Hand-over note: enclosed fiber laser cutting machine, after the visit to the instrument workshop

**Who and why.** They cut small brackets, shims and front plates from steel, stainless, brass, copper and aluminium sheet. Today these go out and take a week. They want a machine beside the assembly benches, used by people who aren't laser specialists. Other small workshops have asked for the same, so plan for 300 machines a year.

**Work**
- Blanks 50 to 230 mm wide and up to 2 mm thick; parts up to 180 x 270 mm.
- Contours true within 0.1 mm.
- Rapid moves of at least 700 mm/s on each horizontal axis, with 4 m/s² of acceleration.
- The table must carry 50 kg of fixtures or stacked sheet.

**Place**
- It stands on a bench with a free aisle all round. With its doors shut it may take up 1100 mm in width, 1000 mm in depth and 900 mm in height, over everything that sticks out.
- No more than 280 kg.
- Workshop air, 10 to 35 °C. There is no cooling water.

**What it connects to**
- 220 V single-phase, 32 A.
- Nitrogen at up to 30 bar through a 6 mm hose. The cutting pressure must be set and read from outside, up to at least 20 bar.
- Their fume purifier: 50 mm hose, 70 m³/h.
- The workshop computer, by Ethernet.

**Safety**
- Laser Class 1 to IEC 60825-1 when shut, so that nobody nearby wears goggles.
- Opening any guard must stop beam and motion.
- The operator wants to watch the cut.

**Our side.** We are a builder of small machine tools, with sheet-metal, welding, machining and coating shops and our own assembly. Regular suppliers cover castings, forgings, extrusions, mouldings, rubber, ceramics, springs, gears, optics, circuit boards, drives and standard parts.

**Design reasoning**

**What the brief really asks**

Three demands pull against each other: a fast, accurate axis system, a light-tight box, and a bench footprint. Cutting puts no force on the axes, so acceleration sizes the drives. The static loads are 500 N on the table and gas pressure in the head. I design for 4.9 m/s², 25 bar and a field of 200 x 300 mm, which leaves a margin on each target.

**Move the head, not the sheet**

A moving table would let the fibre stand still. But a 300 mm blank that travels 270 mm sweeps 570 mm of depth, its guides lie under the melt, and 50 kg of work at 4 m/s² adds 200 N to the drive. I fix the table and run a gantry over it. The price is a fibre that flexes.

**A stiff bed inside a thin cabinet**

Rails on the cabinet walls would save a frame, but 2 mm sheet can't hold 0.1 mm. So the bed is a separate weldment in S235: a 6 mm base plate, two 60 x 40 cross tubes, two 100 x 60 girders and 10 mm rail pads. It is stress-relieved, and the rail beds are machined afterwards. The cabinet is lowered over the finished mechanism. It carries doors, source and fittings, but no guides.

Two partitions make three rooms: electrics on the left, a cutting chamber 540 mm wide, and gas on the right. The gantry passes each partition with 6 mm to spare.

**Where the laser source goes**

The source turns 4000 W into 1200 W of light, so 2.8 kW leaves as heat. It would fit beside the chamber, since its 104 mm would bring the width to about 1060 mm, but its heat would then pass the gas train or the drives. I hang it on the rear wall under its own cover, with about 210 cm² of openings each way. Warming the air by 25 K takes 335 m³/h (2800 W / (1.2 x 1005 x 25)). Baffles and foam keep warm air from falling back to the source's fans.

**Screws that are fast enough**

A belt is quick, but its stretch goes straight into the contour. Ball screws of 16 mm lead give 800 mm/s at 3000 rpm; a 10 mm lead would stop at 500 and miss the target. Reaching 800 mm/s takes 65 mm (800² / (2 x 4900)), so it is usable even on the 200 mm axis.

The 400 W Y motor gives 449 N (2π x 1.27 x 0.9 / 0.016) for the 130 N that the gantry needs. The 200 W X motor gives 226 N for 55 N.

One Y screw on the left leaves the other side free, but pulls off centre. With the carriage at the far right the yaw moment is about 35 N m. Over blocks 66 mm apart on two rails, that is some 260 N a block, against a rating of 11.4 kN. The beam is a 136 x 50 mm aluminium channel, extruded and then milled, with the X screw and motor sunk into its channel. A brake holds Z without power.

**Holding narrow and wide blanks**

Slats would be cut away under small parts. Instead, each side edge of the sheet lies on a 6 mm steel jaw under a clamp bar, and everything between is open. Holes at 20 mm pitch and 10 mm slots set the jaws for any width from 40 to 256 mm. If all 500 N stands in the middle of one jaw, it sees 169 MPa (500 x 324 / 4 / 240), below the 235 MPa yield of S235, and springs about 2.3 mm.

**The head**

Lenses of 50 and 125 mm focal length put the focus on the sheet, and an eccentric dial shifts it by ±3 mm. The copper nozzle hangs on a brass stem, insulated by an alumina ring inside an earthed cone, so only the nozzle senses the height of the sheet.

At 25 bar the gas pushes the ring down with 680 N (2.5 x 272 mm²), shared by two M3 screws. Some 640 N of it (2.5 x 254 mm²) also hangs on the glued joint between stem and ring. The protective glass would be worse off at 3 mm: over its 17 mm opening it would see about 24 MPa (1.2 x 2.5 x (8.5 / 3)²). Fused silica breaks at about 50 MPa and wants a fourfold margin, so the glass is 5 mm thick, for 9 MPa (1.2 x 2.5 x (8.5 / 5)²). Glass is brittle, so glass and glue both need a proof test. The thicker glass puts the focus lens 2 mm higher, which would lift the focus 1.4 mm off the sheet (2 - 2 x (1 - 1 / 1.45)); a shim of 0.8 mm instead of 1 under the fibre socket brings it back.

**Keeping the light in**

- Foam strips shut on steel lips round every doorway, and a bent strip covers the seam between the front doors.
- Each front door has a 198 x 482 mm window of 5 mm filter acrylic, optical density 7 at 1080 nm.
- Coded switches watch the three doors and the scrap drawer. They open both safety channels of the source, make the drives brake and then lose their torque, and shut the gas valve.
- Under the sheet, the drawer carries 8 mm of graphite that takes beam and melt. The drawer's boxed front end runs in a 30 mm tunnel, so the beam is off before a gap opens.

**Air and gas**

A 1.5 mm nozzle at 25 bar blows in about 34 m³/h (0.04 x 2.6 MPa x 1.77 mm² / √293 K, as a mass flow). The purifier draws 70, so air still flows inward. A draught switch stops the job if it doesn't.

**How it is made at 300 a year**

- Cabinet and cladding are laser-cut, folded sheet of 2 and 1.5 mm: no press tools, but every flange needs room for the brake.
- Carriages, saddles and brackets are milled from 6061, with seats that must agree cut in one set-up or from one another.
- Round head parts are turned; the alumina ring is fired and then ground.
- Rails, screws, servos, drives, source, lenses, chains, bellows, hinges and switches are bought.

**Order of assembly**

1. Weld, relieve, machine and coat the bed; fit feet, screen and table.
2. Lay the Y rails and drive, then saddles and beam. Swing the beam square about its left pin and tighten it.
3. Build X, Z and the head.
4. Lower the cabinet and screw it down; fit controls, backplate, gas train and source.
5. Hang the doors, close back, hatch and roof, and slide in the drawer.

**Check against the brief**

Three changes that I call for below aren't in the model that follows yet, and each holds up its release: the higher beam, the switches on roof and covers, and the main switch.

- Space: met. 959 mm wide over the side latch, 893 deep over handles and exhaust stub, 780 high.
- Mass: met on paper. I aim at 220 kg; my tally of the pieces comes to 243 kg. Limit 280.
- Blanks and part size: met, 40 to 256 mm wide and a 200 x 300 mm field. Clamps and nozzle rim keep 22 mm a side uncut, so a 50 mm blank yields only a 6 mm strip. The clamps take 2 mm sheet; clean cuts in all five metals are to be tested.
- Contour within 0.1 mm: to be tested.
- Speed and acceleration: met, 800 mm/s and 4.9 m/s².
- 50 kg on the table: met for strength, 169 MPa in the jaw. But a fixture needs the clamp bars unscrewed first, since their mouth is only 5.3 mm high, and the beam passes 30 mm above the jaws. Steel that low and as large as the table weighs about 28 kg, so in use the 50 kg is missed for want of headroom. The beam must rise by 70 mm, to 100, as 50 kg of steel blanks of 230 x 300 mm stacks 92 mm high (50 / (7850 x 0.23 x 0.3) = 0.092 m), and the head must hang as much lower, clear of the Z bellows; the cabinet may grow with it, to 850 mm. The longer head, and how saddles, chains and leads follow, have to be worked out.
- Mains: met, 22.7 A (5000 / 220).
- No cooling water: met; the temperature at 35 °C is to be tested.
- Gas: union, filter and regulator are rated for 30 bar at the inlet, met with nothing to spare. Set and read from outside, met. The regulator reaches 25 bar; there the glass sees 9 MPa against the 12.5 that its margin allows, and the head is to be tested, because of the glass and the glued stem.
- Purifier: the 50 mm stub fits; the draught while cutting is to be tested.
- Ethernet: met.
- Class 1: provided for, to be tested.
- Stop on opening a guard: to be tested on doors and drawer. X and Y have no brakes and would coast without torque, so the drives have a safe stop that first brakes both axes (0.8 / 4.9 = 0.16 s) and takes off the torque after 0.2 s. Missed on the screwed roof and covers, which have no switch. Each of these needs a coded switch like the doors'; where the five sit, and how their leads join the two guard channels, has to be worked out.
- View of the cut: met, at a slant. Between the two windows, 128 mm without glass lies straight in front of the field's middle.

**Weak spots, of which I accept only the second**

- The fibre's bow tightens to an estimated 86 mm radius. The source must be ordered with a cable rated for 80 mm in motion; an ordinary one must not be fitted. Even so, 86 is only 7.5% above 80 and a guess, so this stays open: the radius has to be measured over the full travel of all three axes before release, and the free length of fibre changed if it drops below 80 mm.
- The graphite reaches only 8.5 mm behind the rearmost nozzle position. The spread beam needs about 6.4 mm there.
- Opening a guard leaves mains on the source and drives, and the breaker leaves the inlet terminals live, so service starts by cutting the supply outside the machine, and the side door's latch has a key. A lockable main switch with shrouded clamps must go in where the cord enters; room for it has to be found in the gas bay.

design.py (build123d, millimetres) builds the pieces and their assembly, and ends with product, the parts list, where each made piece names the folder of its shop programs. Its other words: bodies: what moves as one, the first standing still; joins: how the copies of a body hold; joints: a tree, each at 0 in the pose drawn; stops: copies that meet at the end of a range; loops: pins that close a linkage; couples: gears, screws, belts and cables; order: each copy with the way it comes from, and how far; show: about six seconds of the product at work; along: threaded on before the wire is fixed; slings: cloth or cord fast to two bodies; carries: the load of its use; yearly: how many are made in a year; spec: the ratings, loads, sizes and flows of such a product; drives: what moves each axis; tools: tool points with their payload; unit: two parts of one bought reducer or screw; harnesses: wires and cables with their ends, holds and runs, cut to length. Part 1 of 8:

FILE: design.py
"""Enclosed air-cooled fiber laser cutter: 200 x 300 mm, 1200 W.

x runs to the right from the middle, y rearward from the front face, z up from the floor.
Repeated pieces are drawn about their own seat, the others about the datum of their module:
cabinet, bed, gantry, carriage, slide, screw drive, head or door.
"""

import math
from typing import NamedTuple

from build123d import *


RIGHT, LEFT, BACK, FRONT, UP, DOWN = (Vector(v) for v in ((1, 0, 0), (-1, 0, 0), (0, 1, 0), (0, -1, 0), (0, 0, 1), (0, 0, -1)))
CUT = Mode.SUBTRACT
HERE = Location()
ZERO = [(0, 0, 0)]
THREAD_LOCK = ", thread lock"  # on the short screws that axes and doors shake


def both(half, mid=0):
    return (mid - half, mid + half)


def row(count, pitch, mid=0):
    return [mid + (k - (count - 1) / 2) * pitch for k in range(count)]


def grid(xs, ys, zs):
    """All points with these coordinates; each is one number or several."""
    xs, ys, zs = (v if isinstance(v, (list, tuple)) else [v] for v in (xs, ys, zs))
    return [Vector(x, y, z) for x in xs for y in ys for z in zs]


def circle(d, z, angles=(45, 135, 225, 315)):
    return [Vector(d / 2, 0, z).rotate(Axis.Z, a) for a in angles]


def seat(at, z_way, x_way=None):
    return Location(Plane(at, x_dir=x_way, z_dir=z_way))


def point_in(frame, at):
    return (frame * Pos(Vector(at))).position


def way_in(frame, way):
    return point_in(frame, way) - frame.position


class Screws(NamedTuple):
    """Like screws: where their heads bear, the way they are driven, and the thickness that they clamp."""

    head: str
    d: int
    length: int
    at: list
    way: Vector
    grip: float
    lock: str = ""

    def within(self, *frames):
        return self._replace(at=[point_in(f, p) for f in frames for p in self.at], way=way_in(frames[0], self.way))


class Port(NamedTuple):
    """Where wires join a unit: a socket or, if it has a count, a row of clamps or tags."""

    by: str
    at: tuple
    out: Vector
    row: Vector = RIGHT
    count: int = 0
    pitch: float = 0

    def pins(self):
        return [Vector(self.at) + self.row * u for u in row(self.count, self.pitch)]


class Mount(NamedTuple):
    """A tie mount or clip, stuck on a host; its wires run along x."""

    name: str
    host: str
    place: Location


class Chain(NamedTuple):
    """A drag chain. Its datum lies under the first pin, x toward the bend; as drawn, the last pin stands over x = reach."""

    place: Location
    links: int
    reach: float
    fixed_body: str
    moving_body: str


class Stay(NamedTuple):
    """A door stay: how far its pivot stands from the hinge line, and the length of its arm."""

    name: str
    pivot: float
    arm: float


def mounts(host, points, up, along, name="Tie mount"):
    return [Mount(name, host, seat(p, up, along)) for p in points]


# ---------------------------------------------------------------- sizes: threads and sheet
PITCH = {3: 0.5, 4: 0.7, 5: 0.8, 6: 1, 8: 1.25, 10: 1.5}
CLEARANCE = {3: 3.4, 4: 4.5, 4.2: 4.5, 5: 5.5, 6: 6.6, 8: 9}
COUNTERBORE = {3: 6.5, 4: 8, 5: 9.5, 6: 11, 8: 14.5}
COUNTERSINK = {3: (6.72, 1.86), 4: (8.96, 2.48)}  # across and deep
CLINCH = {3: (4.2, 6.35, 1.5), 4: (5.4, 7.9, 2)}  # self-clinching nuts for 2 mm sheet: hole, and diameter and height of the body
G18, G18_PITCH, G14, G14_PITCH = 9.73, 0.907, 13.16, 1.337  # pipe threads G1/8 and G1/4
SKIN, WALL, PLATE = 1.5, 2, 3  # cladding, cabinet and small plates; bends have one thickness of inside radius
CORNER_GAP, BEVEL = 0.2, 0.5

# ---------------------------------------------------------------- sizes: outside
SIDES = both(475)
DEPTH, TOP, COVER_BACK = 720, 780, 820
PLINTH_Z = (17, 27)
BOTTOM = PLINTH_Z[1]
PLINTH_W, PLINTH_R, FINGER_GAP = 24, 15, (-105, 228)
CLAD = 20  # depth of the cladding over the grey cabinet
CORNER_R = 30
MID_X = 52  # middle of chamber, table and source
CHAMBER = both(270, MID_X)
FOOT_D, FOOT_SOLE, FOOT_X, FOOT_INSET, LEFT_FOOT_X = 36, 28, 436, 38, -446
FEET = grid(row(3, FOOT_X), (FOOT_INSET, DEPTH - FOOT_INSET), BOTTOM) + grid((LEFT_FOOT_X, FOOT_X), DEPTH / 2, BOTTOM)
SKIRT_TOP, BLACK_BOTTOM = 158, 174
SEAM_X, SEAM_Y = -247, 80  # where the corner panel ends on the front and on the side
SWEEP_X, SWEEP_R = 160, 120  # the skirt's edge sweeps down to the controls
POST_X, POST_FOOT_X, LEDGE_Z, LEDGE_R = 421, 287, 67, 22

CAB_X, CAB_Y, CAB_Z = (SIDES[0] + CLAD, SIDES[1] - 1), (CLAD, DEPTH - CLAD), (BOTTOM + 6, 776)
INNER_Y = (CAB_Y[0] + WALL, CAB_Y[1] - WALL)
FLANGE, FLANGE_LINE = 22, 12
FLANGE_X = (CAB_X[0] + FLANGE_LINE, CHAMBER[0] - FLANGE_LINE, CHAMBER[1] + FLANGE_LINE, CAB_X[1] - FLANGE_LINE)
DOORWAY_X, DOORWAY_Z, SIDE_DOORWAY_W = both(258, MID_X), (188, 742), 558
BAY_OPENINGS, BAY_OPENING_Z = ((-420, -250), (346, 448)), (70, 755)
HATCH_Y, HATCH_Z, HATCH_GAP, HATCH_BAR, HATCH_LAP = both(300, DEPTH / 2), (70, 590), 1, (620, 4, 25), 6  # the way into the gas bay
GAS_RECESS = ((443, CAB_X[1] - WALL), (430, 510), (410, 528))  # in the hatch, round the regulator's knob and gauge
LIFT_BLOCK, LIFT_HOLE = (25, 50), 11
LIFT_POINTS = grid((CHAMBER[0] + LIFT_BLOCK[0] / 2, CHAMBER[1] - LIFT_BLOCK[0] / 2), (110, 660), CAB_Z[1])  # for four eye bolts M10
SWITCH_BOX = ((256, CHAMBER[1]), (INNER_Y[0], 70), (84, 180))
SWITCH_TAB = (32, 22)  # the lug that holds the switch cover: along the partition, and high
AIR_INLET, AIR_HOOD_DEEP, AIR_HOOD_LAP = ((300, 420), (739, 745)), 30, (6, 89)  # in the right partition: narrow, so that the draught holds while the cutting gas flows
CABLE_HOLE, GROMMET_PITCH = 32, 12
GROMMETS = {"Chain grommet": (10, 11), "Twin grommet": (7, 10), "Conduit grommet": (21.8,), "Lead grommet": (8,), "Hose grommet": (6,)}  # the bundles that each closes on, from below
PARTITION_GROMMETS = [Vector(CHAMBER[0], y, z) for y, z in ((650, 420), (50, 150), (520, 58), (60, 715))]
CHAIN_GROMMET, FRONT_GROMMET, FLOOR_GROMMET, TOP_GROMMET = PARTITION_GROMMETS
HOSE_GROMMET = Vector(CHAMBER[1] + WALL, 655, 385)
REAR_GROMMETS = grid(202, CAB_Y[1], 620) + grid(-70, CAB_Y[1], 100)  # fibre; leads of the source

DOOR_SEAM, DOOR_GAP, DOOR_W, DOOR_H, DOOR_T = 79, 3, 323, 604, 17
DOOR_Z = BLACK_BOTTOM + DOOR_H / 2
PIVOT, HINGE_RIM, HINGE_ARM, HINGE_T, HINGE_ZS = 7, 8.5, 4, 4, both(220)  # concealed hinges
DOOR_X = (-PIVOT, DOOR_W - PIVOT)  # a door's datum is its hinge line
DOOR_IN = SKIN - PIVOT
DOOR_SWING = 95  # to the end of the stay
WINDOW_W, WINDOW_H, WINDOW_T, WINDOW_LAP, WINDOW_HOLE = 198, 482, 5, 20, 6
WINDOW_X = DOOR_W / 2 - PIVOT
WINDOW_STUDS = grid(both((WINDOW_W + WINDOW_LAP) / 2, WINDOW_X), DOOR_IN, row(3, 220))
HANDLE_X, HANDLE_OUT, HANDLE_D, HANDLE_L = DOOR_X[1] - 30.5, 35, 15, 494
HANDLE_POST, HANDLE_POSTS, POST_TIP = (14, 22), both(234), 4
SIDE_DOOR_Y = (SEAM_Y + DOOR_GAP, CAB_Y[1] - DOOR_GAP)
LATCH_Y, LATCH_Z, LATCH_W, LATCH_H, LATCH_T, LATCH_PIVOT, LATCH_BODY = 120, 479, 28, 116, 5, 40, (22, 94)
HEADER_Z, DRAWER_CATCH_Z, SENSOR_GAP = 761, 60, 1
CATCHES = grid(both(60, DOOR_SEAM), CLAD, HEADER_Z) + grid(MID_X, CLAD, DRAWER_CATCH_Z)
CATCH_W, STILE, STILE_X, STILE_L = 40, (10, 20, SKIN), DOOR_X[1] - 20, 520  # a box tube keeps the free edge of each front door from twisting
INTERLOCK_D, INTERLOCK_L, INTERLOCK_GAP, ACTUATOR_D, ACTUATOR_L, ACTUATOR_SEAT = 12, 30, 3, 16, 11, 6.5
INTERLOCKS = {  # on the wall's outside, z inward
    **{door: seat((x, CLAD, HEADER_Z), BACK, RIGHT) for door, x in zip(("left door", "right door"), both(130, DOOR_SEAM))},
    "drawer": seat((-180, CLAD, 100), BACK, RIGHT),
    "side door": seat((CAB_X[0], 110, HEADER_Z), RIGHT, BACK),
}
DRAWER_GAP, GRIP_W = 1.5, 120  # the drawer's front clears the plinths, and is pulled by a slot in its lower rim
SEAL_W, SEAL_T, SEAL_SQUEEZE = 10, 6, 1 / 3  # soft open-cell foam strip
LIP_DEEP = CLAD - SKIN - SEAL_T * (1 - SEAL_SQUEEZE)
JAMB_X = DOORWAY_X[0] - (DOOR_SEAM - DOOR_GAP / 2 - DOOR_X[1])  # from a hinge line to the lip beside it
LIP_L = {"Jamb": DOORWAY_Z[1] - DOORWAY_Z[0], "Door": DOOR_X[1] - 3 * SKIN - JAMB_X + SEAL_W, "Side door": SIDE_DOORWAY_W + 2 * SEAL_W}
LIP_L["Sill"] = LIP_L["Door"] - CATCH_W - CORNER_GAP
SILL_CATCHES = grid(both(DOOR_GAP / 2 + 3 * SKIN + CATCH_W / 2, DOOR_SEAM), CLAD, DOORWAY_Z[0] - SEAL_W / 2)  # they end the sill's lips, under the way of the sheet
SIDE_DOORWAY_Y = [SIDE_DOOR_Y[1] - PIVOT - JAMB_X - back for back in (SIDE_DOORWAY_W, 0)]
TRAP_X, TRAP_GAP, TRAP_LAP = (-9, 11), 1, 12  # from the seam to the light trap's edge and to its leg
DOOR_STAY, SIDE_STAY = Stay("Door stay", 55, 105), Stay("Side stay", 120, 260)
STAY_Y, STAY_Z, STAY_W, STAY_T, STAY_PIN, STAY_PLAY, STAY_SCREW_X = 4, 763, 10, 9, 5, 0.1, (-24, -12)

PANEL_HOLE, DEVICE_THREAD, DEVICE_L, STOP_TRAVEL, BUTTON_TRAVEL = 22.3, 12, 25, 5, 2  # 22 mm control devices
NOTCH_W, NOTCH_ACROSS = 3.2, 24.1  # 22 hole: the notch that keeps a device from turning
DEVICE_X, DEVICE_Z = (283, 337, 388), (150, 113)
STOP_AT, KEY_AT, *BUTTONS_AT = grid(DEVICE_X, CLAD, DEVICE_Z[0]) + grid(DEVICE_X[1:], CLAD, DEVICE_Z[1])
USB_AT, USB_L, USB_HOLE = grid(STOP_AT.X, CLAD, (120, 106)), 22, (14, 6.5)
TAG_T, KEY_EYE, KEY_RING_R, KEY_WIRE = 1, 31, 10, 1.2
KEY_HANG = KEY_RING_R + 1.35  # from the ring's middle to the eye of a key

BACK_PANELS = ((SIDES[0], CHAMBER[0] - 0.5), (CHAMBER[1] + 0.5, SIDES[1]))
PANEL_STRIPS, COVER_STRIPS, STRIP_W = ((-433, FLANGE_X[1]), FLANGE_X[2:]), both(248, MID_X), 18
PANEL_SCREW_Z, COVER_SCREW_Z, ACCESS_D = (47, 404, 769), (47, 190, 769), 12
FAN_X, FAN_Z, FAN_SIZE, FAN_T, FAN_SQUARE, GUARD_WIRE = (-335, 388), (300, 700), 80, 25, 71.5, 1.6
FAN_HOLE, FAN_HOLE_PITCH, FAN_HOLE_COUNT, GUARD_RINGS = 4.5, 10, 8, row(5, 15, 45)
VENT_D, VENT_PITCH, VENT_COUNT, VENT_Z = 5, (15.25, 9.25), (26, 11), (228.5, 630)
AIR_SLOT, AIR_SLOT_Y, INTAKE_Z, OUTLET_X = 5, (735, 805), row(22, 10, 170), row(44, 10, MID_X)  # in the sides and the top of the source cover
PORT_Z, SPARE_X, INLET_HOLE = (107, 187), 369, 13.5
SERIAL_AT, NETWORK_AT = grid((-293, -343), DEPTH, PORT_Z[0])
MAINS_AT, GAS_AT = grid(409, DEPTH, PORT_Z)
SMALL_PLUGS, LARGE_PLUGS = grid((SERIAL_AT.X, NETWORK_AT.X, SPARE_X), DEPTH, PORT_Z[1]), grid(SPARE_X, DEPTH, PORT_Z[0])
SMALL_PLUG, LARGE_PLUG, CORD_D, GLAND_H, SOCKET_H, BOOT_H = 18, 24, 14, 27, 7, 26
FUME_Z, STUB_D, STUB_Y, DUCT_D, DUCT_Y, FUME_SQUARE, FUME_FLANGE = 102, 50, (795, 850), 45, (476, 812), 42, 60

# ---------------------------------------------------------------- sizes: bed and table
CROSS_TUBE, CROSS_X, CROSS_Y = (60, 40, 3), (-395, 410), (90, 630)
GIRDER, GIRDER_X, GIRDER_Y = (100, 60, 4), 211, (76, 690)
GIRDER_Z = CAB_Z[0] + CROSS_TUBE[1]
PAD_W, PAD_T = 112, 10
SHOULDER_W, SHOULDER_H = 5, 1.5  # one rail of each axis lies against a shoulder
LIFT_THREAD, PAD_LIFT_Y = 8, (110, 672)  # for eye bolts
BASE_LIFT = grid((-340, 400), (200, 520), BOTTOM)
PAD_Z = GIRDER_Z + GIRDER[1] + PAD_T
WELL = GIRDER_X - GIRDER[0] / 2  # half the room between the girders
FLOOR_Z = GIRDER_Z + PLATE
TRAY_HALF, TRAY_BACK, TRAY_H, TRAY_PLAY = 140, 456, 50, 1
FLOOR_FRONT, GUIDE_FRONT, GUIDE_BAR, GUIDE_LEAD_IN = 26, 54, 10, 30
TUNNEL_GAP, TUNNEL_L, TRAY_PLUG_Y = 2, 30, 56  # light trap: 9 out, where its switch is sure to be off, the tray's plug still lies 25 deep in the tunnel
LINER_INSET, LINER_RIM, LINER_LIFT, BEAM_STOP_T = 3.5, 30, 10, 8
LINER_Z = FLOOR_Z + SKIN + LINER_LIFT
TUBE_BUSH_L, TUBE_BUSH_WALL, TUBE_BUSH_RIM = 12, 1.5, 2
HOPPER_FOOT, HOPPER_H, HOPPER_LEAN = (TRAY_HALF - 14, FLOOR_Z + TRAY_H + 5), 45, 30
TABLE_Y, TABLE_Z, TABLE_T, TABLE_HALF, TABLE_OPENING = 290, 189, 12, (152, 190), (112, 162)
JAW_W, JAW_T, JAW_SLOT, JAW_SCREW_Y = 40, 6, (21, 31), both(170)  # a lower jaw, and the ends of its slots
JAW_PITCH, JAW_PLACES, STOP_PIN, STOP_PIN_AT = 20, 6, (4, 10), (8, 157)  # the two jaws take any width from 40 to 256
FRAME_Z = (TABLE_Z - JAW_T - TABLE_T, TABLE_Z - JAW_T)
BEARER_Y, BEARER_T = (112, 478), 12
FLOOR_BACK = BEARER_Y[1] - BEARER_T / 2
SCREEN_HALF, SCREEN_DEEP, SCREEN_Z, SCREEN_COUNT, SCREEN_PITCH = 110, 14, (79, 169), (16, 9), (12, 8.5)
SCREEN_Y = FLOOR_BACK - SCREEN_DEEP
BAR_W, BAR_T, BAR_L, JAW_DEEP, JAW_GAP, BAR_BEVEL = 36, 11.5, 320, 16, 5.3, 2  # for anything from foil to 5 thick
JAW_FLARE = (6, 20)
THUMB_PITCH, THUMB_L, WORK_T = 66, 12, 1
THUMBS = grid(12, row(5, THUMB_PITCH), WORK_T + THUMB_L)

# ---------------------------------------------------------------- sizes: axes
X_TRAVEL, Y_TRAVEL, Z_TRAVEL = 200, 300, 100
X_AT, Y_AT, Z_AT = 10, 290, 60  # as drawn, from the left, front and lower ends
RAIL_W, RAIL_H, RAIL_PITCH, RAIL_SINK = 15, 15, 60, 5.3  # profile rail 15
BLOCK_H, BLOCK_W, BLOCK_L, BLOCK_SQUARE, BLOCK_AT = 28, 34, 61.4, 26, both(33)  # square block 15
CARRIAGE_HALF, BLOCK_STEEL, NIPPLE_L, NIPPLE_H, GREASE_HOLE = 65, 39.4, 5.3, 20, 7
X_RAIL, Y_RAIL, Z_RAIL = 360, 460, 250
X_RAIL_Z, Y_RAIL_X, Z_RAIL_X, Z_RAIL_MID = 49, 174, 38, 62
LEAD, Z_LEAD, THREAD_OVER = 16, 4, 65
SCREW_H, JOURNAL_L, FREE_AT, FREE_HALF = 25, 36, 4, 10  # BK12 and BF12
SCREW_ENDS = {16: (12, 10, 2 * FREE_AT), 12: (10, 8, 7)}  # fixed journal, free journal, and width of its bearing
CIRCLIPS = {10: (9.6, 1), 8: (7.6, 0.8)}  # DIN 471: groove and thickness
SPIGOT = {60: 50, 40: 30}  # servo 60 and servo 40
MOTORS = {"X": (60, 80), "Y": (60, 100), "Z": (40, 117)}  # flange and length
MOTOR_PLUG_H = 12
NUT_START, NUT_OFFSET, NUT_TOP, NUT_L = 18, 33, 35, 30
NUT_D, Z_NUT_D, NUT_PLAY, HOUSING_HALF, HOUSING_LOW, Z_HOUSING_HALF = 32, 24, 0.5, 28, -20, 20
NUT_FLATS, GREASE_THREAD, GREASE_STUD, GREASE_LINE = 38, 6, 5, 25.5  # the line runs this far from the screw's axis
MOTOR_FACE, COUPLING_AT, BRACKET_HALF, BRACKET_T, BRACKET_FOOT = -95, -78, 31, 15, (8, 40)
SPIGOT_DEEP, COUPLING_D = 4, 32
Y_SCREW_X, MOTOR_WELL_Y = -225, GIRDER_Y[0] + 13
SADDLE_ROOF, DOWEL_D, DOWEL_L = 16, 6, 16
DOWEL_PRESS = 0.02  # a pressed pin's hole is reamed this much under
BEAM_FLOAT, DOWEL_SLOT, BEAM_WASHER = 1, 9, (16, 8.4, 1.6)  # the right saddle may stand this far off its place along the beam, either way
BEAM_HALF, BEAM_DEEP, BEAM_TOP, CHANNEL_HALF, CHANNEL_DEEP, MOTOR_SINK = 261, 50, 68, 33, 32, 7
GANTRY_HALF = BEAM_HALF + PLATE  # 6 clear of the chamber's walls
PLUG_WINDOW_X, PLUG_WINDOW_Z, POCKET_R = (-252, -208), both(20), 6
BEAM_Z = PAD_Z + SCREW_H + NUT_TOP + SADDLE_ROOF + BEAM_TOP
BEAM_DOWELS = grid(both(231), 39, -BEAM_TOP)
CARRIAGE_T, CARRIAGE_Z, POCKET_HALF, POCKET_DEEP = 15, (-67, 197), 22, 5
SLIDE_T, SLIDE_HALF, SLIDE_LOW, RING_RELIEF = 10, (56, 53), 15, (18, 2)
Z_SCREW_Y, Z_THREAD, Z_NUT_AT, Z_NUT_L, Z_MOTOR_FACE, Z_COUPLING_AT = -12, 170, 58, 36, -86, -72
FK_SEAT, FK_PILOT, Z_FOOT, Z_BEARING_D, BEARING_PRESS = 17, 34, (15, 27), 22, 0.008  # journals k5
MOUNT_FOOT_HALF, MOUNT_HALF, MOUNT_WINDOW_HALF, MOUNT_FRONT, MOUNT_ROOF, MOUNT_R, SHOULDER_GAP = 50, 33, 26.5, 22, 8, 5.5, 2
Z_BOSS_HALF, BEARING_PLAY = 12, 0.01  # round the bearing 608, which floats in its H7 seat
BUFFER_T = 6  # it gives 3.8 before steel meets steel
FOLD, FLANK, FABRIC, BELLOWS_FLANGE, BELLOWS_SCREWS = 10, 9, 0.25, 2, both(48)
Y_BELLOWS_H, X_BELLOWS_H, Y_FOLDS, X_FOLDS = 70, 38, (27, 22), 19  # a fold shuts to 1.5 and opens to 16; from buffer to buffer they need 1.7 to 15.8
BREATHERS, BREATHER_HALF = both(20), (11, 19)  # in the Y end plates
Z_BELLOWS_W, Z_BELLOWS_H, Z_FOLDS, Z_FLANK, Z_NECK = 128, (28.5, 37), 9, 7.5, 1.5  # flat bellows, their back and front from the carriage's face; a fold works from 1.5 to 14
Z_COVER_Y, Z_COVER_Z, Z_COVER_RIM, Z_COVER_TAB = (-40.5, CARRIAGE_T), (-65, CARRIAGE_Z[1]), 15.5, -24  # the side covers of the Z axis
CHAIN_IN, CHAIN_OUT, CHAIN_R, LINK, CHAIN_FOOT = (15, 30), (19, 41), 48, 26, 18
CHAIN_RISE = 2 * CHAIN_R + 1  # between the pins of its two straights
CHAIN_H = CHAIN_RISE + CHAIN_OUT[0]
LINK_PIN, LINK_STOP, LINK_PLAY, LINK_BEND = 6, 7.5, 0.1, 2 * math.degrees(math.asin(LINK / 2 / CHAIN_R))
CHAIN_TRAY_Z, CHAIN_TRAY_Y, CARRIER_X, CARRIER_HALF = 366, (220, 610), -204, 20
CHAIN_TRAY_W, CHAIN_TRAY_H, CARRIER_FOOT, WING_HALF, FLAG_REACH, FLAG_HALF = 52, 35, 26, 15, 8, 12
LANE, COMB_TIE, BEAM_TIE, TRAY_TIES, BUNDLE_R = 10, 36, 75, (115, 175), 5  # three lanes in a chain, and where they are tied, from its end pins
TURN_TIES, DROP_TIES = Vector(-194, 101, CHAIN_TRAY_Z + CHAIN_H - BEAM_Z), Vector(CARRIER_X + WALL, 112, 105)  # on the wings of the Y chain's carrier
TIE_H, HOSE_D, FIBRE_D, LEAD_D, LEAD_H = 4.5, 6, 6, 3, 4
CLIPS = {"Lead clip": (LEAD_D, LEAD_H), "Hose clip": (HOSE_D, 7.5), "Conduit clamp": (16.6, 14)}  # bore, and its height
LIMIT_SIZE, LIMIT_BODY, LIMIT_SPOT = 8, (-6, 19), 15  # a sensor's ends and its sensing spot are taken from its screw
LIMIT_OVER = 2.3  # a limit trips this far past the travel, half way to the buffer
BLOCK_TRIP = BLOCK_AT[1] + BLOCK_STEEL / 2 + LIMIT_OVER  # Y and Z sense the steel body of a block

# ---------------------------------------------------------------- sizes: cutting head, heights above the nozzle's tip
HEAD_HALF, EAR_HALF, EAR_T = 24, 45, 8
NOZZLE_TOP, NOZZLE_RIM, NOZZLE_D, CONE_TOP, CONE_D, RING_Z, RING_D = 11, 8, 12, 75, 26, (73, 85.5), 50
NOZZLE_THREAD, FINE_PITCH, NOZZLE_END, NOZZLE_BORES, NOZZLE_THROAT = 8, 0.75, 17, (1.5, 3), 7
CONE_TIP, CONE_POCKET = NOZZLE_TOP + 1, 76.5  # the cone keeps 1 of air from nozzle and stem
CONE_BORES = [(12, CONE_TIP), (13.5, 16), (15.5, 28), (18, 43), (21, 59)]  # each drill, and the height at which it ends
STEM_BORES = [(7.3, NOZZLE_TOP), (9.5, 39), (12.5, 63)]
STEM_COLLAR, STEM_END, STEM_SPIGOT, STEM_THREAD_L = (26, 78), 87, 18, 8
CERAMIC_FOOT, CERAMIC_Z, CERAMIC_D, GAS_BOSS_Z = 80, (84, 90), (28, 32), 86
SEAL_GROOVE, SEAL_DEEP = (15.2, 18.6), 0.8  # O-ring 16 x 1
CERAMIC_PLAY, RING_PLAY = 0.04, 0.5  # the ground ceramic is centred in the gas block, and centres the cone; the locking ring floats
INDEX_PIN, INDEX_AT, INDEX_PLAY = (2.5, 8), Vector(0, -12.5, CERAMIC_Z[1] - 3), 0.4  # it sets the ceramic's angle within 1 degree
GAS_BLOCK_Z, BODY_Z, PORT_AT, BEAM_BORE, CONTACT_X, SMA_THREAD = (94, 108), (108, 187), 101, 14, -12, 6
SLOT_HALF, SLOT_H, LENS_D, LENS_PLAY, TUBE_D, TUBE_PLAY, TUBE_BORE = 15, 10, 20, 0.1, 26, 0.05, 17
BODY_BORE, DRAWER_FACE, DRAWER_PLAY, KNOB_L = 18, (44, 4, 17), 0.1, 8
SEAL_SEAT, GLASS_SEAT, GLASS_THREAD_END = 1, 2, 5.5  # heights in the drawer's slot
GLASS_T, GLASS_PITCH, GLASS_RING_L = 5, 1, 2.8
GAS_PORT = [(G18, 9), (8.8, 11), (4, HEAD_HALF)]  # G1/8 port: thread, core and passage, each with its depth
SENSOR_PORT, CONTACT_BORES = [(SMA_THREAD, 6), (5.3, 7.5), (3, HEAD_HALF + CONTACT_X)], (1.6, 3.2)
CONTACT_D, CONTACT_BUSH, CONTACT_ROOM = 2, (4, 8), (3.6, PORT_AT + 3)  # the live barrel, its bush, and the hole in which its top stands free
LENS_THREAD, LENS_CORE, LENS_RELIEF_D, LENS_RELIEF, LENS_SEAT, LENS_EDGE, LENS_RING_L = 22, 21.2, 22.2, (3.5, 5.5), 7, 2, 5  # from a tube's lower end
FOCUS_Z, FOCUS_L, DIAL_Z, DIAL_SHAFT, ECCENTRIC, COLLIMATOR_Z = 124, 24, 139, 15, 3, 153
DIAL_D, DIAL_H, DIAL_L, PIN_D, TICK_DEEP = 20, 8, 10.5, 3, 0.2
DIAL_RING_AT, DIAL_KEEPER_AT = 2.5, 6.6  # depths under the front face
DIAL_GROOVES = [(DIAL_SHAFT - 2.5, both(1, -DIAL_RING_AT)), (DIAL_SHAFT - 4, both(1.55, -DIAL_KEEPER_AT))]  # floor and flanks
FOCUS_GROOVE = (20.5, both(1.55, DIAL_Z - FOCUS_Z))
COLLIMATOR_L, COLLIMATOR_D, COLLAR_D, COLLAR_T, COLLAR_PLAY = BODY_Z[1] - COLLIMATOR_Z - TUBE_PLAY, 25, 29, 7, 0.5
CENTRING, CENTRING_SCREW, PLUNGER, PLUNGER_BALL = 0.4, (3, 10), (4, 9), 2.5  # the collimator shifts this far each way, and the focus 2.5 times as far
SILICA, LENS_CLEAR, COLLIMATOR_F, FOCUS_F = 1.45, 16.8, 50, 125  # refractive index, aperture and focal lengths
FIBRE_TIP, SHIM_T = 206.7, 0.8  # with the fibre's end here and the dial at its middle, the focus lies on the sheet, 1 under the nozzle
SOCKET_HALF, SOCKET_TOP, PLUG_TOP, SMA_H, AMPLIFIER_SMA = 21, 239.8, 299.8, 10, (8, -32, 7)
GLASS_SEAL, GLASS_SEAL_T, SEAL_LEAD_IN = (14.5, 16.5, 18), 2.3, 1  # bore, nose and flange; the seal is squeezed to 2

# ---------------------------------------------------------------- sizes: source, electrics and gas
SOURCE_Z, SOURCE_BARS, SOURCE_BAR = 435, both(235), (440, 8, 30)
SOURCE_HALF, SOURCE_DEEP, SOURCE_FANS, FAN_BLOCK = 200, 44, (-148, -110), (195, 104)  # half the width of the fans' block, and how far it stands out
BAFFLE_Z, BAFFLE_GAP = SOURCE_Z + sum(SOURCE_FANS) / 2, 1
WALL_SEAL, COVER_SEAL = (SOURCE_BAR[0], 20, 12), (2 * FAN_BLOCK[0], 20, 10)  # foam before and behind the source, squeezed to 8 and 6.5
BACKPLATE = ((110, 620), (200, 740))
BOSS_D, BOSS_FOOT, BOSS_L = 10, 18, CLAD - SKIN
BACKPLATE_X = CHAMBER[0] - WALL - BOSS_L - WALL  # its face
DIN_Y, DIN_Z, DIN_L, INLET_L, TERMINAL_PITCH, BRIDGE_H = 332, 350, 360, 80, 6.4, 14
MAINS_PITCH = 8.4  # terminals for 6 mm2
WAY_W, WAY_H, WAY_WALL, SLOT_W, SLOT_PITCH, SLOT_ROOT = 40, 60, 1.5, 12, 20, 5  # wiring ducts, a frame round the rail
WAY_Y, WAY_Z, WAY_LANE = (130, 590), (240, 460), 8
WAY_L, RISER_L = WAY_Y[1] - WAY_Y[0] - WAY_W, WAY_Z[1] - WAY_Z[0] + WAY_W
BOARD_SIZE, BOARD_T, BOARD_R, BOARD_HOLE, BOARD_LIFT = (250, 80), 1.6, 2, 3.2, 8
BOARD_PLUGS = {  # along the lower edge: place, and the nets from pin 1 on
    "J1": (-111.5, "+24V Z_MIN 0V +24V Z_MAX 0V"),
    "J2": (-86, "+24V X_MIN 0V +24V X_MAX 0V"),
    "J3": (-56.5, "LOOP_A LOOP_B ENABLE PWM POWER POWER_REF ALARM COM"),
    "J4": (-19.5, "LOOP_A LOOP_B L+ 0V LIGHT READY S12 S22 GUARD_A GUARD_B"),
    "J5": (21.5, "+24V Y_MIN 0V +24V Y_MAX 0V GUARD_A DRAWER_A GUARD_B DRAWER_B"),
    "J6": (55, "ARMED VALVE +24V PRESSURE +24V 0V"),
    "J7": (96, "DRAWER_A LEFT_A DRAWER_B LEFT_B LEFT_A RIGHT_A LEFT_B RIGHT_B RIGHT_A S12 RIGHT_B S22 +24V LAMP"),
}
BOARD_Y, CONTROLLER_Y, RIBBON_Y = 267, 270, 320
RIBBON_AT = (BOARD_Y - RIBBON_Y, 30)
DIN_DEVICES = {  # y of each; width, height and depth
    "Mains terminal": ([], (8.2, 48, 47.5)),  # on the inlet rail only
    "Earth terminal": (row(3, -MAINS_PITCH, 499), (8.2, 48, 47.5)),  # screwed to the rail, they end the row
    "Breaker": ([468], (35.6, 85, 73.5)),
    "Drive breaker": ([432], (35.6, 85, 73.5)),
    "Contactor": ([391, 345], (45, 85, 102.5)),
    "Power supply": ([297], (40, 125, 118.5)),
    "Safety relay": ([260], (22.5, 100, 120.5)),
    "Guard relay": ([237], (22.5, 100, 120.5)),
    "Terminal": (row(9, -TERMINAL_PITCH, 194), (6.2, 48, 47.5)),
    "End stop": ([160], (9.5, 45, 35)),
}
DRIVE_DEEP, DRIVE_HALF, DRIVE_SOCKETS, FIBRE_BOOT = 170, 72, (25, 90, 130), 2
CONTROLLER_BOX, FILTER_BOX, LAMP_BOX, SOURCE_LOW = (172, 96, 40), (50, 86, 45), (280, 30, 20), -220
TAB_X, TAB_Z, TAB_L, TAB_H, LUG_T, STUD_FLANGE = 11, 80, 14, 9.6, 0.8, 2
MANIFOLD, GAS_STUD, FILTER_L, VALVE_L, COIL_TOP, SWITCH_L, REGULATOR_L = (25, 60, 44), 9, 70, 62, 50, 50, 50
GAS_BORE, G14_DEEP, REGULATOR_AT, GAUGE_AT, BONNET_D, GAUGE_D = 6, 12.5, 30, 44, 23, 40
DRAUGHT_BOX = (50, 50, 35)


def clamps(high, lift, count, pitch, x=0, names=("top", "bottom"), by="ferrule"):
    """Like ports on a unit's upper and lower face."""
    return {name: Port(by, (x, side.Y * high / 2, lift), side, RIGHT, count, pitch) for name, side in zip(names, (BACK, FRONT)) if name}


DIN_HIGH = {name: size[1] for name, (_, size) in DIN_DEVICES.items()}
MOUTHS = {  # standard sockets: along the row, across it, and deep
    "RJ45": (11.8, 6.9, 13), "USB-A": (12.5, 5.1, 12), "D-sub 9": (17, 8.4, 6), "D-sub 15": (25.3, 8.4, 6), "IDC 16": (25.5, 6.4, 6.5),
    "pluggable 3.81 4": (16, 7.3, 6), **{f"pluggable 5.08 {ways}": (ways * 5.08 + 0.4, 8.6, 8) for ways in (2, 3, 4, 6)},
    "JST XA 4": (12.5, 6.6, 5), "JST XA 5": (15, 6.6, 5), "JST VH 3": (12.1, 8.7, 7),
}
PORTS = {
    **{name: clamps(DIN_HIGH[name], 22, 1, pitch) for name, pitch in (("Terminal", TERMINAL_PITCH), ("Mains terminal", MAINS_PITCH), ("Earth terminal", MAINS_PITCH))},
    **{name: clamps(DIN_HIGH[name], 30, 2, 17.8) for name in ("Breaker", "Drive breaker")},
    "Contactor": clamps(DIN_HIGH["Contactor"], 32, 2, 14) | clamps(DIN_HIGH["Contactor"], 52, 1, 7, 17, ("A2", "A1")) | clamps(DIN_HIGH["Contactor"], 52, 2, 5.5, -16.5, ("", "mirror"))
    | clamps(DIN_HIGH["Contactor"], 45, 2, 14, names=("second top", "second bottom")),
    "Power supply": clamps(DIN_HIGH["Power supply"], 52, 4, 7.5, names=("out", "")) | clamps(DIN_HIGH["Power supply"], 30, 3, 7.5, names=("", "in")),
    "Safety relay": clamps(DIN_HIGH["Safety relay"], 62, 0, 0, 0, ("supply", "stop"), "pluggable 5.08 4") | clamps(DIN_HIGH["Safety relay"], 42, 0, 0, 0, ("enable", "start"), "pluggable 5.08 4"),
    "Guard relay": {name: Port(by, (0, DIN_HIGH["Guard relay"] / 2, lift), BACK) for name, by, lift in (
        ("beam", "pluggable 3.81 4", 14), ("guards", "pluggable 3.81 4", 37), ("enable", "pluggable 3.81 4", 51), ("supply", "pluggable 5.08 2", 67))},
    "End stop": {},
    "Line filter": clamps(FILTER_BOX[1], 25, 3, 12, names=("top", "")) | clamps(FILTER_BOX[1], 25, 2, 12, names=("", "bottom")),
    "Servo drive": {name: Port(by, (0, side.Y * DRIVE_HALF, DRIVE_SOCKETS[k]), side) for name, by, side, k in (
        ("mains", "pluggable 5.08 3", FRONT, 0), ("motor", "pluggable 5.08 6", FRONT, 1), ("encoder", "RJ45", FRONT, 2), ("bus in", "RJ45", BACK, 1), ("bus out", "RJ45", BACK, 2))}
    | clamps(2 * DRIVE_HALF, 51, 0, 0, 4, ("", "control"), "pluggable 3.81 4"),
    "Motion controller": {
        "ribbon": Port("IDC 16", (CONTROLLER_Y - RIBBON_Y, -30, CONTROLLER_BOX[2]), UP),
        "bus out": Port("RJ45", (-70, CONTROLLER_BOX[1] / 2, 25), BACK),
        "height": Port("pluggable 3.81 4", (-CONTROLLER_BOX[0] / 2, 0, 12), LEFT, BACK),
        **{name: Port(by, (CONTROLLER_BOX[0] / 2, y, 25), RIGHT, BACK) for name, by, y in (
            ("network", "RJ45", 34), ("usb 1", "USB-A", 12), ("usb 2", "USB-A", -10), ("supply", "pluggable 5.08 2", -34))},
    },
    "Laser source": {
        "mains": Port("ferrule", (-180, 30, SOURCE_LOW), DOWN, RIGHT, 3, 10),
        "control": Port("D-sub 15", (-138, 30, SOURCE_LOW), DOWN),
        "serial": Port("D-sub 9", (-100, 30, SOURCE_LOW), DOWN),
        "safety": Port("pluggable 3.81 4", (-70, 30, SOURCE_LOW), DOWN),
    },
    **{name: {"plug": Port(by, (0, 0, -DEVICE_L), DOWN)} for name, by in (("Emergency stop", "JST XA 4"), ("Key switch", "JST XA 5"), ("Push button", "JST VH 3"))},
    "Pressure switch": {"tags": Port("spade 6.3", (0, 0, SWITCH_L + 8), UP, RIGHT, 2, 10)},
    "Draught switch": {"tags": Port("spade 6.3", (0, -DRAUGHT_BOX[1] / 2 - 8, 7), FRONT, RIGHT, 2, 10)},
    "Earth tab": {"tag": Port("spade 6.3", (TAB_L, 0, TAB_H - LUG_T / 2), RIGHT, BACK)},
    "Earth stud": {"lug": Port("ring M4", (0, 0, STUD_FLANGE), RIGHT, UP)},
    "Gas valve": {"leads": Port("lead", (0, COIL_TOP, 28), BACK, RIGHT, 2, 2)},
    "Fan frame": {"leads": Port("lead", (0, -39, -SKIN - FAN_T), DOWN, RIGHT, 2, 1.6), "turned": Port("lead", (0, -39, -SKIN), UP, RIGHT, 2, 1.6)},
    "Lamp": {"leads": Port("lead", (-LAMP_BOX[0] / 2, 0, 12), LEFT, BACK, 2, 2)},
    **{name: {"lead": Port("mould", (LIMIT_BODY[0], 0, LEAD_H), LEFT, BACK)} for name in ("Limit sensor", "X limit sensor")},
    "Interlock sensor": {"lead": Port("mould", (0, 0, INTERLOCK_L), UP)},
    "Height amplifier": {"lead": Port("mould", (0, 22.5, 7), BACK)},
    "USB socket": {"lead": Port("mould", (0, USB_L, 0), BACK)},
    "Serial socket": {"lead": Port("mould", (0, 0, -30), DOWN)},
    "Network socket": {"inside": Port("RJ45", (0, 0, -30), DOWN)},
}

# ---------------------------------------------------------------- datums of the modules
NOZZLE_AHEAD = 2 * BLOCK_H + CARRIAGE_T + SLIDE_T + HEAD_HALF  # of the beam's face
SADDLE_MID = TABLE_Y + NOZZLE_AHEAD + BEAM_DEEP / 2  # at mid travel
SADDLE_Y = SADDLE_MID - Y_TRAVEL / 2 + Y_AT
CARRIAGE_X = X_AT - X_TRAVEL / 2
BED = Pos(MID_X, 0, 0)
ON_BED = Pos(0, SADDLE_Y - BEAM_DEEP / 2, BEAM_Z)
ON_GANTRY = Pos(CARRIAGE_X, -BLOCK_H - CARRIAGE_T, 0)
ON_CARRIAGE = Pos(0, -BLOCK_H - SLIDE_T, SLIDE_LOW + Z_AT)
ON_SLIDE = Pos(0, -HEAD_HALF, TABLE_Z - BEAM_Z - SLIDE_LOW)
GANTRY = BED * ON_BED
CARRIAGE = GANTRY * ON_GANTRY
SLIDE = CARRIAGE * ON_CARRIAGE
HEAD = SLIDE * ON_SLIDE
# A screw drive's datum is the screw's shoulder: z along the thread, y away from the face that it stands on.
Y_DRIVE = seat((Y_SCREW_X, SADDLE_MID - Y_TRAVEL / 2 + NUT_OFFSET - NUT_START, PAD_Z + SCREW_H), BACK, LEFT)
X_DRIVE = seat((-X_TRAVEL / 2 + NUT_OFFSET - NUT_START, CHANNEL_DEEP - SCREW_H, 0), RIGHT, UP)
Z_DRIVE = seat((0, Z_SCREW_Y, CARRIAGE_Z[1] - SHOULDER_GAP), DOWN, RIGHT)
Z_NUT = Pos(0, 0, Z_DRIVE.position.Z - SLIDE_LOW - Z_AT - Z_NUT_AT)
Y_RAILS = [seat(p, UP, BACK) for p in grid(both(Y_RAIL_X), SADDLE_MID, PAD_Z)]
X_RAILS = [seat(p, FRONT, RIGHT) for p in grid(0, 0, both(X_RAIL_Z))]
Z_RAILS = [seat(p, FRONT, UP) for p in grid(both(Z_RAIL_X), 0, Z_RAIL_MID)]
Y_BLOCKS = [seat((x, BEAM_DEEP / 2 + y, PAD_Z - BEAM_Z), UP, BACK * y) for x in both(Y_RAIL_X) for y in BLOCK_AT]
X_BLOCKS = [seat((x, CARRIAGE_T + BLOCK_H, z), FRONT, RIGHT * x) for z in both(X_RAIL_Z) for x in BLOCK_AT]
Z_BLOCKS = [seat((x, SLIDE_T + BLOCK_H, z), FRONT, UP * z) for x in both(Z_RAIL_X) for z in BLOCK_AT]
Y_LIMITS = [seat((Y_RAIL_X + 22, SADDLE_MID - s * (Y_TRAVEL / 2 + BLOCK_TRIP + LIMIT_SPOT), PAD_Z), UP, BACK * s) for s in (1, -1)]
X_LIMITS = [seat((x, 4, BEAM_TOP), UP, RIGHT) for x in both(X_TRAVEL / 2 + FLAG_HALF + LIMIT_OVER, -LIMIT_SPOT)]
Z_LIMITS = [seat((-Z_RAIL_X - 22, 0, z), FRONT, DOWN) for z in both(Z_TRAVEL / 2 + BLOCK_TRIP, SLIDE_LOW + Z_TRAVEL / 2 + LIMIT_SPOT)]
Y_ENDS = [seat((x, y, PAD_Z), UP, way) for y, way in zip(GIRDER_Y, (BACK, FRONT)) for x in both(GIRDER_X)]
X_ENDS = [seat((x, 0, 0), FRONT, way) for x, way in zip(both(BEAM_HALF), (RIGHT, LEFT))]
Y_BELLOWS_L = (SADDLE_Y - CARRIAGE_HALF - GIRDER_Y[0], GIRDER_Y[1] - SADDLE_Y - CARRIAGE_HALF)
X_BELLOWS_L = both(-CARRIAGE_X, BEAM_HALF - CARRIAGE_HALF)
Z_ENDS = [seat(UP * z + way * SKIN, FRONT, way) for z, way in zip(Z_COVER_Z, (UP, DOWN))]
Z_BELLOWS_L = [abs(z - end.position.Z) for z, end in zip(both(SLIDE_HALF[1], SLIDE_LOW + Z_AT), Z_ENDS)]
Y_CHAIN = seat((CHAMBER[0] + 27, SADDLE_MID, CHAIN_TRAY_Z), UP, FRONT)
X_CHAIN = Pos(-LINK / 2, BEAM_DEEP - CHAIN_OUT[1] / 2, BEAM_TOP)
X_CHAIN_END, Y_CHAIN_END = CARRIAGE_X + LINK, SADDLE_MID - SADDLE_Y + LINK / 2
CHAINS = {"x": Chain(GANTRY * X_CHAIN, 11, X_CHAIN_END, "gantry", "carriage"), "y": Chain(Y_CHAIN, 13, Y_CHAIN_END, "frame", "gantry")}
CLAMP_BARS = [seat((s * TABLE_OPENING[0], TABLE_Y, TABLE_Z), UP, RIGHT * s) for s in (-1, 1)]
THUMB_SCREWS = [bar * Pos(p) for bar in CLAMP_BARS for p in THUMBS]
DRAWER_GUIDES = [seat((s * (TRAY_HALF + TRAY_PLAY + GUIDE_BAR / 2), 0, FLOOR_Z + GUIDE_BAR / 2), UP * s, RIGHT * s) for s in (-1, 1)]
HOLD_DOWNS = [seat((x, 0, FLOOR_Z + TRAY_H + TRAY_PLAY + GUIDE_BAR / 2), LEFT, UP) for x in both(TRAY_HALF)]
COLLAR_MID = UP * (BODY_Z[1] - COLLAR_T / 2)
DIAL = seat((0, -HEAD_HALF, DIAL_Z), FRONT, RIGHT)
GAS_ELBOW = seat((HEAD_HALF, 0, PORT_AT), RIGHT, BACK)
AMPLIFIER = seat((-HEAD_HALF, -5, 162), LEFT, FRONT)
LEFT_DOOR = Pos(DOOR_SEAM - DOOR_GAP / 2 - DOOR_X[1], PIVOT, DOOR_Z)
RIGHT_DOOR = Pos(DOOR_SEAM + DOOR_GAP / 2 + DOOR_X[1], PIVOT, DOOR_Z) * Rot(0, 180, 0)
SIDE_DOOR = Pos(SIDES[0] + PIVOT, SIDE_DOOR_Y[1] - PIVOT, DOOR_Z) * Rot(0, 0, -90)
HINGES = [Pos(0, 0, z) for z in HINGE_ZS]
DOORS = {"left door": (LEFT_DOOR, DOOR_STAY), "right door": (RIGHT_DOOR, DOOR_STAY), "side door": (SIDE_DOOR, SIDE_STAY)}
STAY_LEVEL = Pos(0, 0, STAY_Z - DOOR_Z)
LATCH = seat((SIDE_DOOR.position.Y - LATCH_Y, -PIVOT, LATCH_Z - DOOR_Z), FRONT, RIGHT)
SOURCE = Pos(MID_X, CAB_Y[1] + SOURCE_BAR[1], SOURCE_Z)
FIBRE_OUTLET = Vector(REAR_GROMMETS[0].X - MID_X, 0, REAR_GROMMETS[0].Z - SOURCE_Z)
FANS = [[seat((x, DEPTH, z), BACK, RIGHT) for z in FAN_Z] for x in FAN_X]
INLET_RAIL = seat((CHAMBER[1] + WALL, 530, MAINS_AT.Z + 20), RIGHT, UP)
DRAUGHT_SWITCH = seat((CHAMBER[1] + WALL, 140, 530), RIGHT, UP)
FUME_AXIS = seat((MID_X, 0, FUME_Z), BACK, RIGHT)
LAMP = seat((CHAMBER[0], 250, 700), RIGHT, BACK)
HATCH_BARS = [Pos(CAB_X[1] - WALL, DEPTH / 2, z) * Rot(180 * (z == HATCH_Z[1]), 0, 0) for z in (HOSE_GROMMET.Z, *HATCH_Z)]
GAS_TRAIN = Pos(CHAMBER[1] + WALL + CROSS_TUBE[0] + MANIFOLD[0] / 2, 410, 450)
GAS_BRACKET = seat((-(MANIFOLD[0] + CROSS_TUBE[0]) / 2, -MANIFOLD[1] / 2, -27), UP, BACK)

def doorway_edges(door):
    """The kind and the place of each lip behind a door: z out of the wall, y away from the opening."""
    frame, kinds = DOORS[door][0], ("Side door", "Side door") if door == "side door" else ("Sill", "Door")
    levels = [point_in(frame.inverse(), UP * z).Z for z in DOORWAY_Z]
    edges = [(kind, JAMB_X - SEAL_W + LIP_L[kind] / 2, z, UP * z) for kind, z in zip(kinds, levels)] + [("Jamb", JAMB_X, sum(levels) / 2, LEFT)]
    if door == "side door":
        edges.append(("Jamb", JAMB_X + SIDE_DOORWAY_W, sum(levels) / 2, RIGHT))
    return [(name, seat((x, CLAD - PIVOT, z), FRONT, away.cross(FRONT))) for name, x, z, away in edges]


def panel(y, z, lift=0):
    return Vector(BACKPLATE_X - lift, y, z)


def on_backplate(y, z, lift=0):
    return seat(panel(y, z, lift), LEFT, FRONT)


SERVO_DRIVES = [on_backplate(y, 620) for y in row(3, 55, 490)]
CONTROLLER, LINE_FILTER, BOARD, DIN_RAIL = on_backplate(CONTROLLER_Y, 665), on_backplate(540, DIN_Z), on_backplate(BOARD_Y, 560), on_backplate(DIN_Y, DIN_Z)
WIRE_DUCTS = [on_backplate(sum(WAY_Y) / 2, z) for z in WAY_Z]
RISER_DUCTS = [on_backplate(y, sum(WAY_Z) / 2) * Rot(0, 0, 90) for y in WAY_Y]
EARTH_STUD = seat((-340, 570, CAB_Z[0]), UP, RIGHT)
BED_TAB, CABINET_TAB = seat((-262, 280, CAB_Z[0]), UP, BACK), seat((CHAMBER[0] - WALL, 420, 70), LEFT, FRONT)
DOOR_TAB, JAMB_TAB = seat((TAB_X, DOOR_IN, TAB_Z), BACK, DOWN), seat((TAB_X, CLAD - PIVOT, -TAB_Z), FRONT, UP)

BAY_X = (CHAMBER[0] - WALL, CHAMBER[1] + WALL)  # the partitions' outer faces
FAN_LEAD_Y, TUBE_TIE_X, FEEDER_Y, Y_LEAD_X = 684, -340, CROSS_Y[1] - 15, MID_X + GIRDER_X + 20
CONTROLS_Y, USB_Y, GAS_Y = row(3, 18, CROSS_Y[0])  # side by side in the front cross tube
MOUNTS = {  # as the axes are drawn
    "y limit": mounts("Right rail pad-1", grid(Y_LEAD_X, row(4, -140, 410), PAD_Z), UP, BACK, "Lead clip"),
    "x limit": mounts("Cross beam-1", [point_in(GANTRY, (x, 4, BEAM_TOP)) for x in (60, -60)], UP, RIGHT, "Lead clip"),
    "beam": mounts("Cross beam-1", [point_in(GANTRY, (-167, 35, BEAM_TOP))], UP, BACK),
    "x chain": mounts("Cross beam-1", [point_in(GANTRY * X_CHAIN, (-BEAM_TIE, y, 0)) for y in both(LANE)], UP, RIGHT),
    "z limit": mounts("X carriage-1", [point_in(CARRIAGE, (Z_LIMITS[0].position.X, 0, z)) for z in (0, 115)], FRONT, UP, "Lead clip"),
    "z motor": mounts("Z motor mount-1", [point_in(CARRIAGE * Z_DRIVE, (-MOUNT_HALF, 0, Z_MOTOR_FACE + 20))], LEFT, FRONT)
    + mounts("Z motor-1", [point_in(CARRIAGE * Z_DRIVE, (0, -MOTORS["Z"][0] / 2, Z_MOTOR_FACE - 16))], BACK, RIGHT),
    "hose": mounts("Rear wall-1", grid(row(3, -150, 42), INNER_Y[1], HOSE_GROMMET.Z), FRONT, RIGHT, "Hose clip"),
    "bay hose": mounts("Hatch bar-1", grid(CAB_X[1] - WALL - HATCH_BAR[1], (400, 540), HOSE_GROMMET.Z), LEFT, BACK, "Hose clip"),
    "sill": mounts("Front wall-1", grid(row(3, -140, 40), INNER_Y[0], FRONT_GROMMET.Z), BACK, RIGHT),
    "header": mounts("Front wall-1", grid(row(3, -120, -20), INNER_Y[0], DOORWAY_Z[1] + 10), BACK, RIGHT),
    "side door": mounts("Front wall-1", grid(-345, INNER_Y[0], DOORWAY_Z[1] + 10), BACK, RIGHT),
    "feeder": mounts("Base plate-1", grid(440, 550, CAB_Z[0]), UP, BACK),
    "feeder conduit": mounts("Base plate-1", grid((CROSS_X[1] + 9, CROSS_X[0] - 9), FEEDER_Y, CAB_Z[0]), UP, RIGHT, "Conduit clamp"),
    "source": mounts("Cross tube-2", grid(REAR_GROMMETS[1].X, CROSS_Y[1] - 10, GIRDER_Z), UP, BACK) + mounts("Base plate-1", grid(-150, FLOOR_GROMMET.Y, CAB_Z[0]), UP, RIGHT),
    "front tube": mounts("Cross tube-1", [(TUBE_TIE_X - 22 * (y == USB_Y), y, GIRDER_Z) for y in (CONTROLS_Y + 4, USB_Y, GAS_Y - 4)], UP, RIGHT),
    "controls": mounts("Base plate-1", grid(CROSS_X[1] + 13, (CONTROLS_Y, USB_Y + 2), CAB_Z[0]), UP, RIGHT),
    "gas": [mount for y, z, along in ((290, 560, BACK), *[(230, z, UP) for z in row(3, -140, 340)], (170, 137, BACK), (370, 137, BACK))
            for mount in mounts("Right partition-1", grid(BAY_X[1], y, z), RIGHT, along)] + mounts("Cross tube-1", grid(375, GAS_Y - 4, GIRDER_Z), UP, RIGHT),
    "y motor": mounts("Left partition-1", grid(BAY_X[0], 70, (360, 280)), LEFT, UP),
    "left fans": mounts("Left partition-1", grid(BAY_X[0], FAN_LEAD_Y, row(4, -140, 490)), LEFT, UP),
    "right fans": mounts("Right partition-1", grid(BAY_X[1], FAN_LEAD_Y, row(4, -140, 490)), RIGHT, UP),
    "doors": mounts("Backplate-1", grid(BACKPLATE_X, 120, (640, 520)), LEFT, UP),
    "front riser": mounts("Riser duct-1", [panel(y, z, WAY_WALL) for y, z in zip(row(3, WAY_LANE, WAY_Y[0]), (400, 330, 300))], LEFT, UP),
    "rear riser": mounts("Riser duct-2", [panel(WAY_Y[1] + WAY_LANE, 300, WAY_WALL)], LEFT, UP),
    "lower duct": mounts("Wire duct-1", [panel(y, WAY_Z[0] - WAY_LANE, WAY_WALL) for y in (230, 550)], LEFT, BACK),
    "upper duct": mounts("Wire duct-2", [panel(490, WAY_Z[1] - WAY_LANE, WAY_WALL)], LEFT, BACK),
}

# ---------------------------------------------------------------- screws, each set in the datum of the piece that it holds
FOOT_SCREWS = Screws("Cap", 6, 16, [p + DOWN * 10.5 for p in FEET], UP, 10.5)
FLOOR_SCREWS = Screws("Button", 5, 8, grid(FLANGE_X, (160, 560), CAB_Z[0] + WALL) + grid(FLANGE_X[1:3], 250, CAB_Z[0] + WALL), DOWN, WALL)
EYE_BOLT = Screws("Eye", 10, 17, grid(0, 0, WALL), DOWN, WALL)  # only for lifting
ROOF_SCREWS = Screws("Button", 4, 6, grid(FLANGE_X, row(3, 300, DEPTH / 2), CAB_Z[1] + WALL) + grid(MID_X, CLAD + FLANGE_LINE, CAB_Z[1] + WALL), DOWN, WALL)
CORNER_SCREWS = Screws("Button", 4, 10, grid((-400, -290), INNER_Y[0], (230, 720)), FRONT, WALL)
CORNER_SIDE_SCREWS = Screws("Button", 4, 10, grid(CAB_X[0] + WALL, 55, (230, 720)), LEFT, WALL)
SKIRT_SCREWS = Screws("Button", 4, 10, grid((-400, -290), INNER_Y[0], 100), FRONT, WALL)
SKIRT_SIDE_SCREWS = Screws("Button", 4, 10, grid(CAB_X[0] + WALL, row(3, 250, 400), 100), LEFT, WALL)
POST_SCREWS = Screws("Button", 4, 10, grid(440, INNER_Y[0], row(3, 310, 430)) + grid(380, INNER_Y[0], 56), FRONT, WALL)
PANEL_SCREWS = [Screws("Earthing", 4, 8, grid(xs, CAB_Y[1] + PLATE, PANEL_SCREW_Z), FRONT, PLATE) for xs in PANEL_STRIPS]
COVER_SCREWS = Screws("Earthing", 4, 8, grid(COVER_STRIPS, CAB_Y[1] + PLATE, COVER_SCREW_Z), FRONT, PLATE)
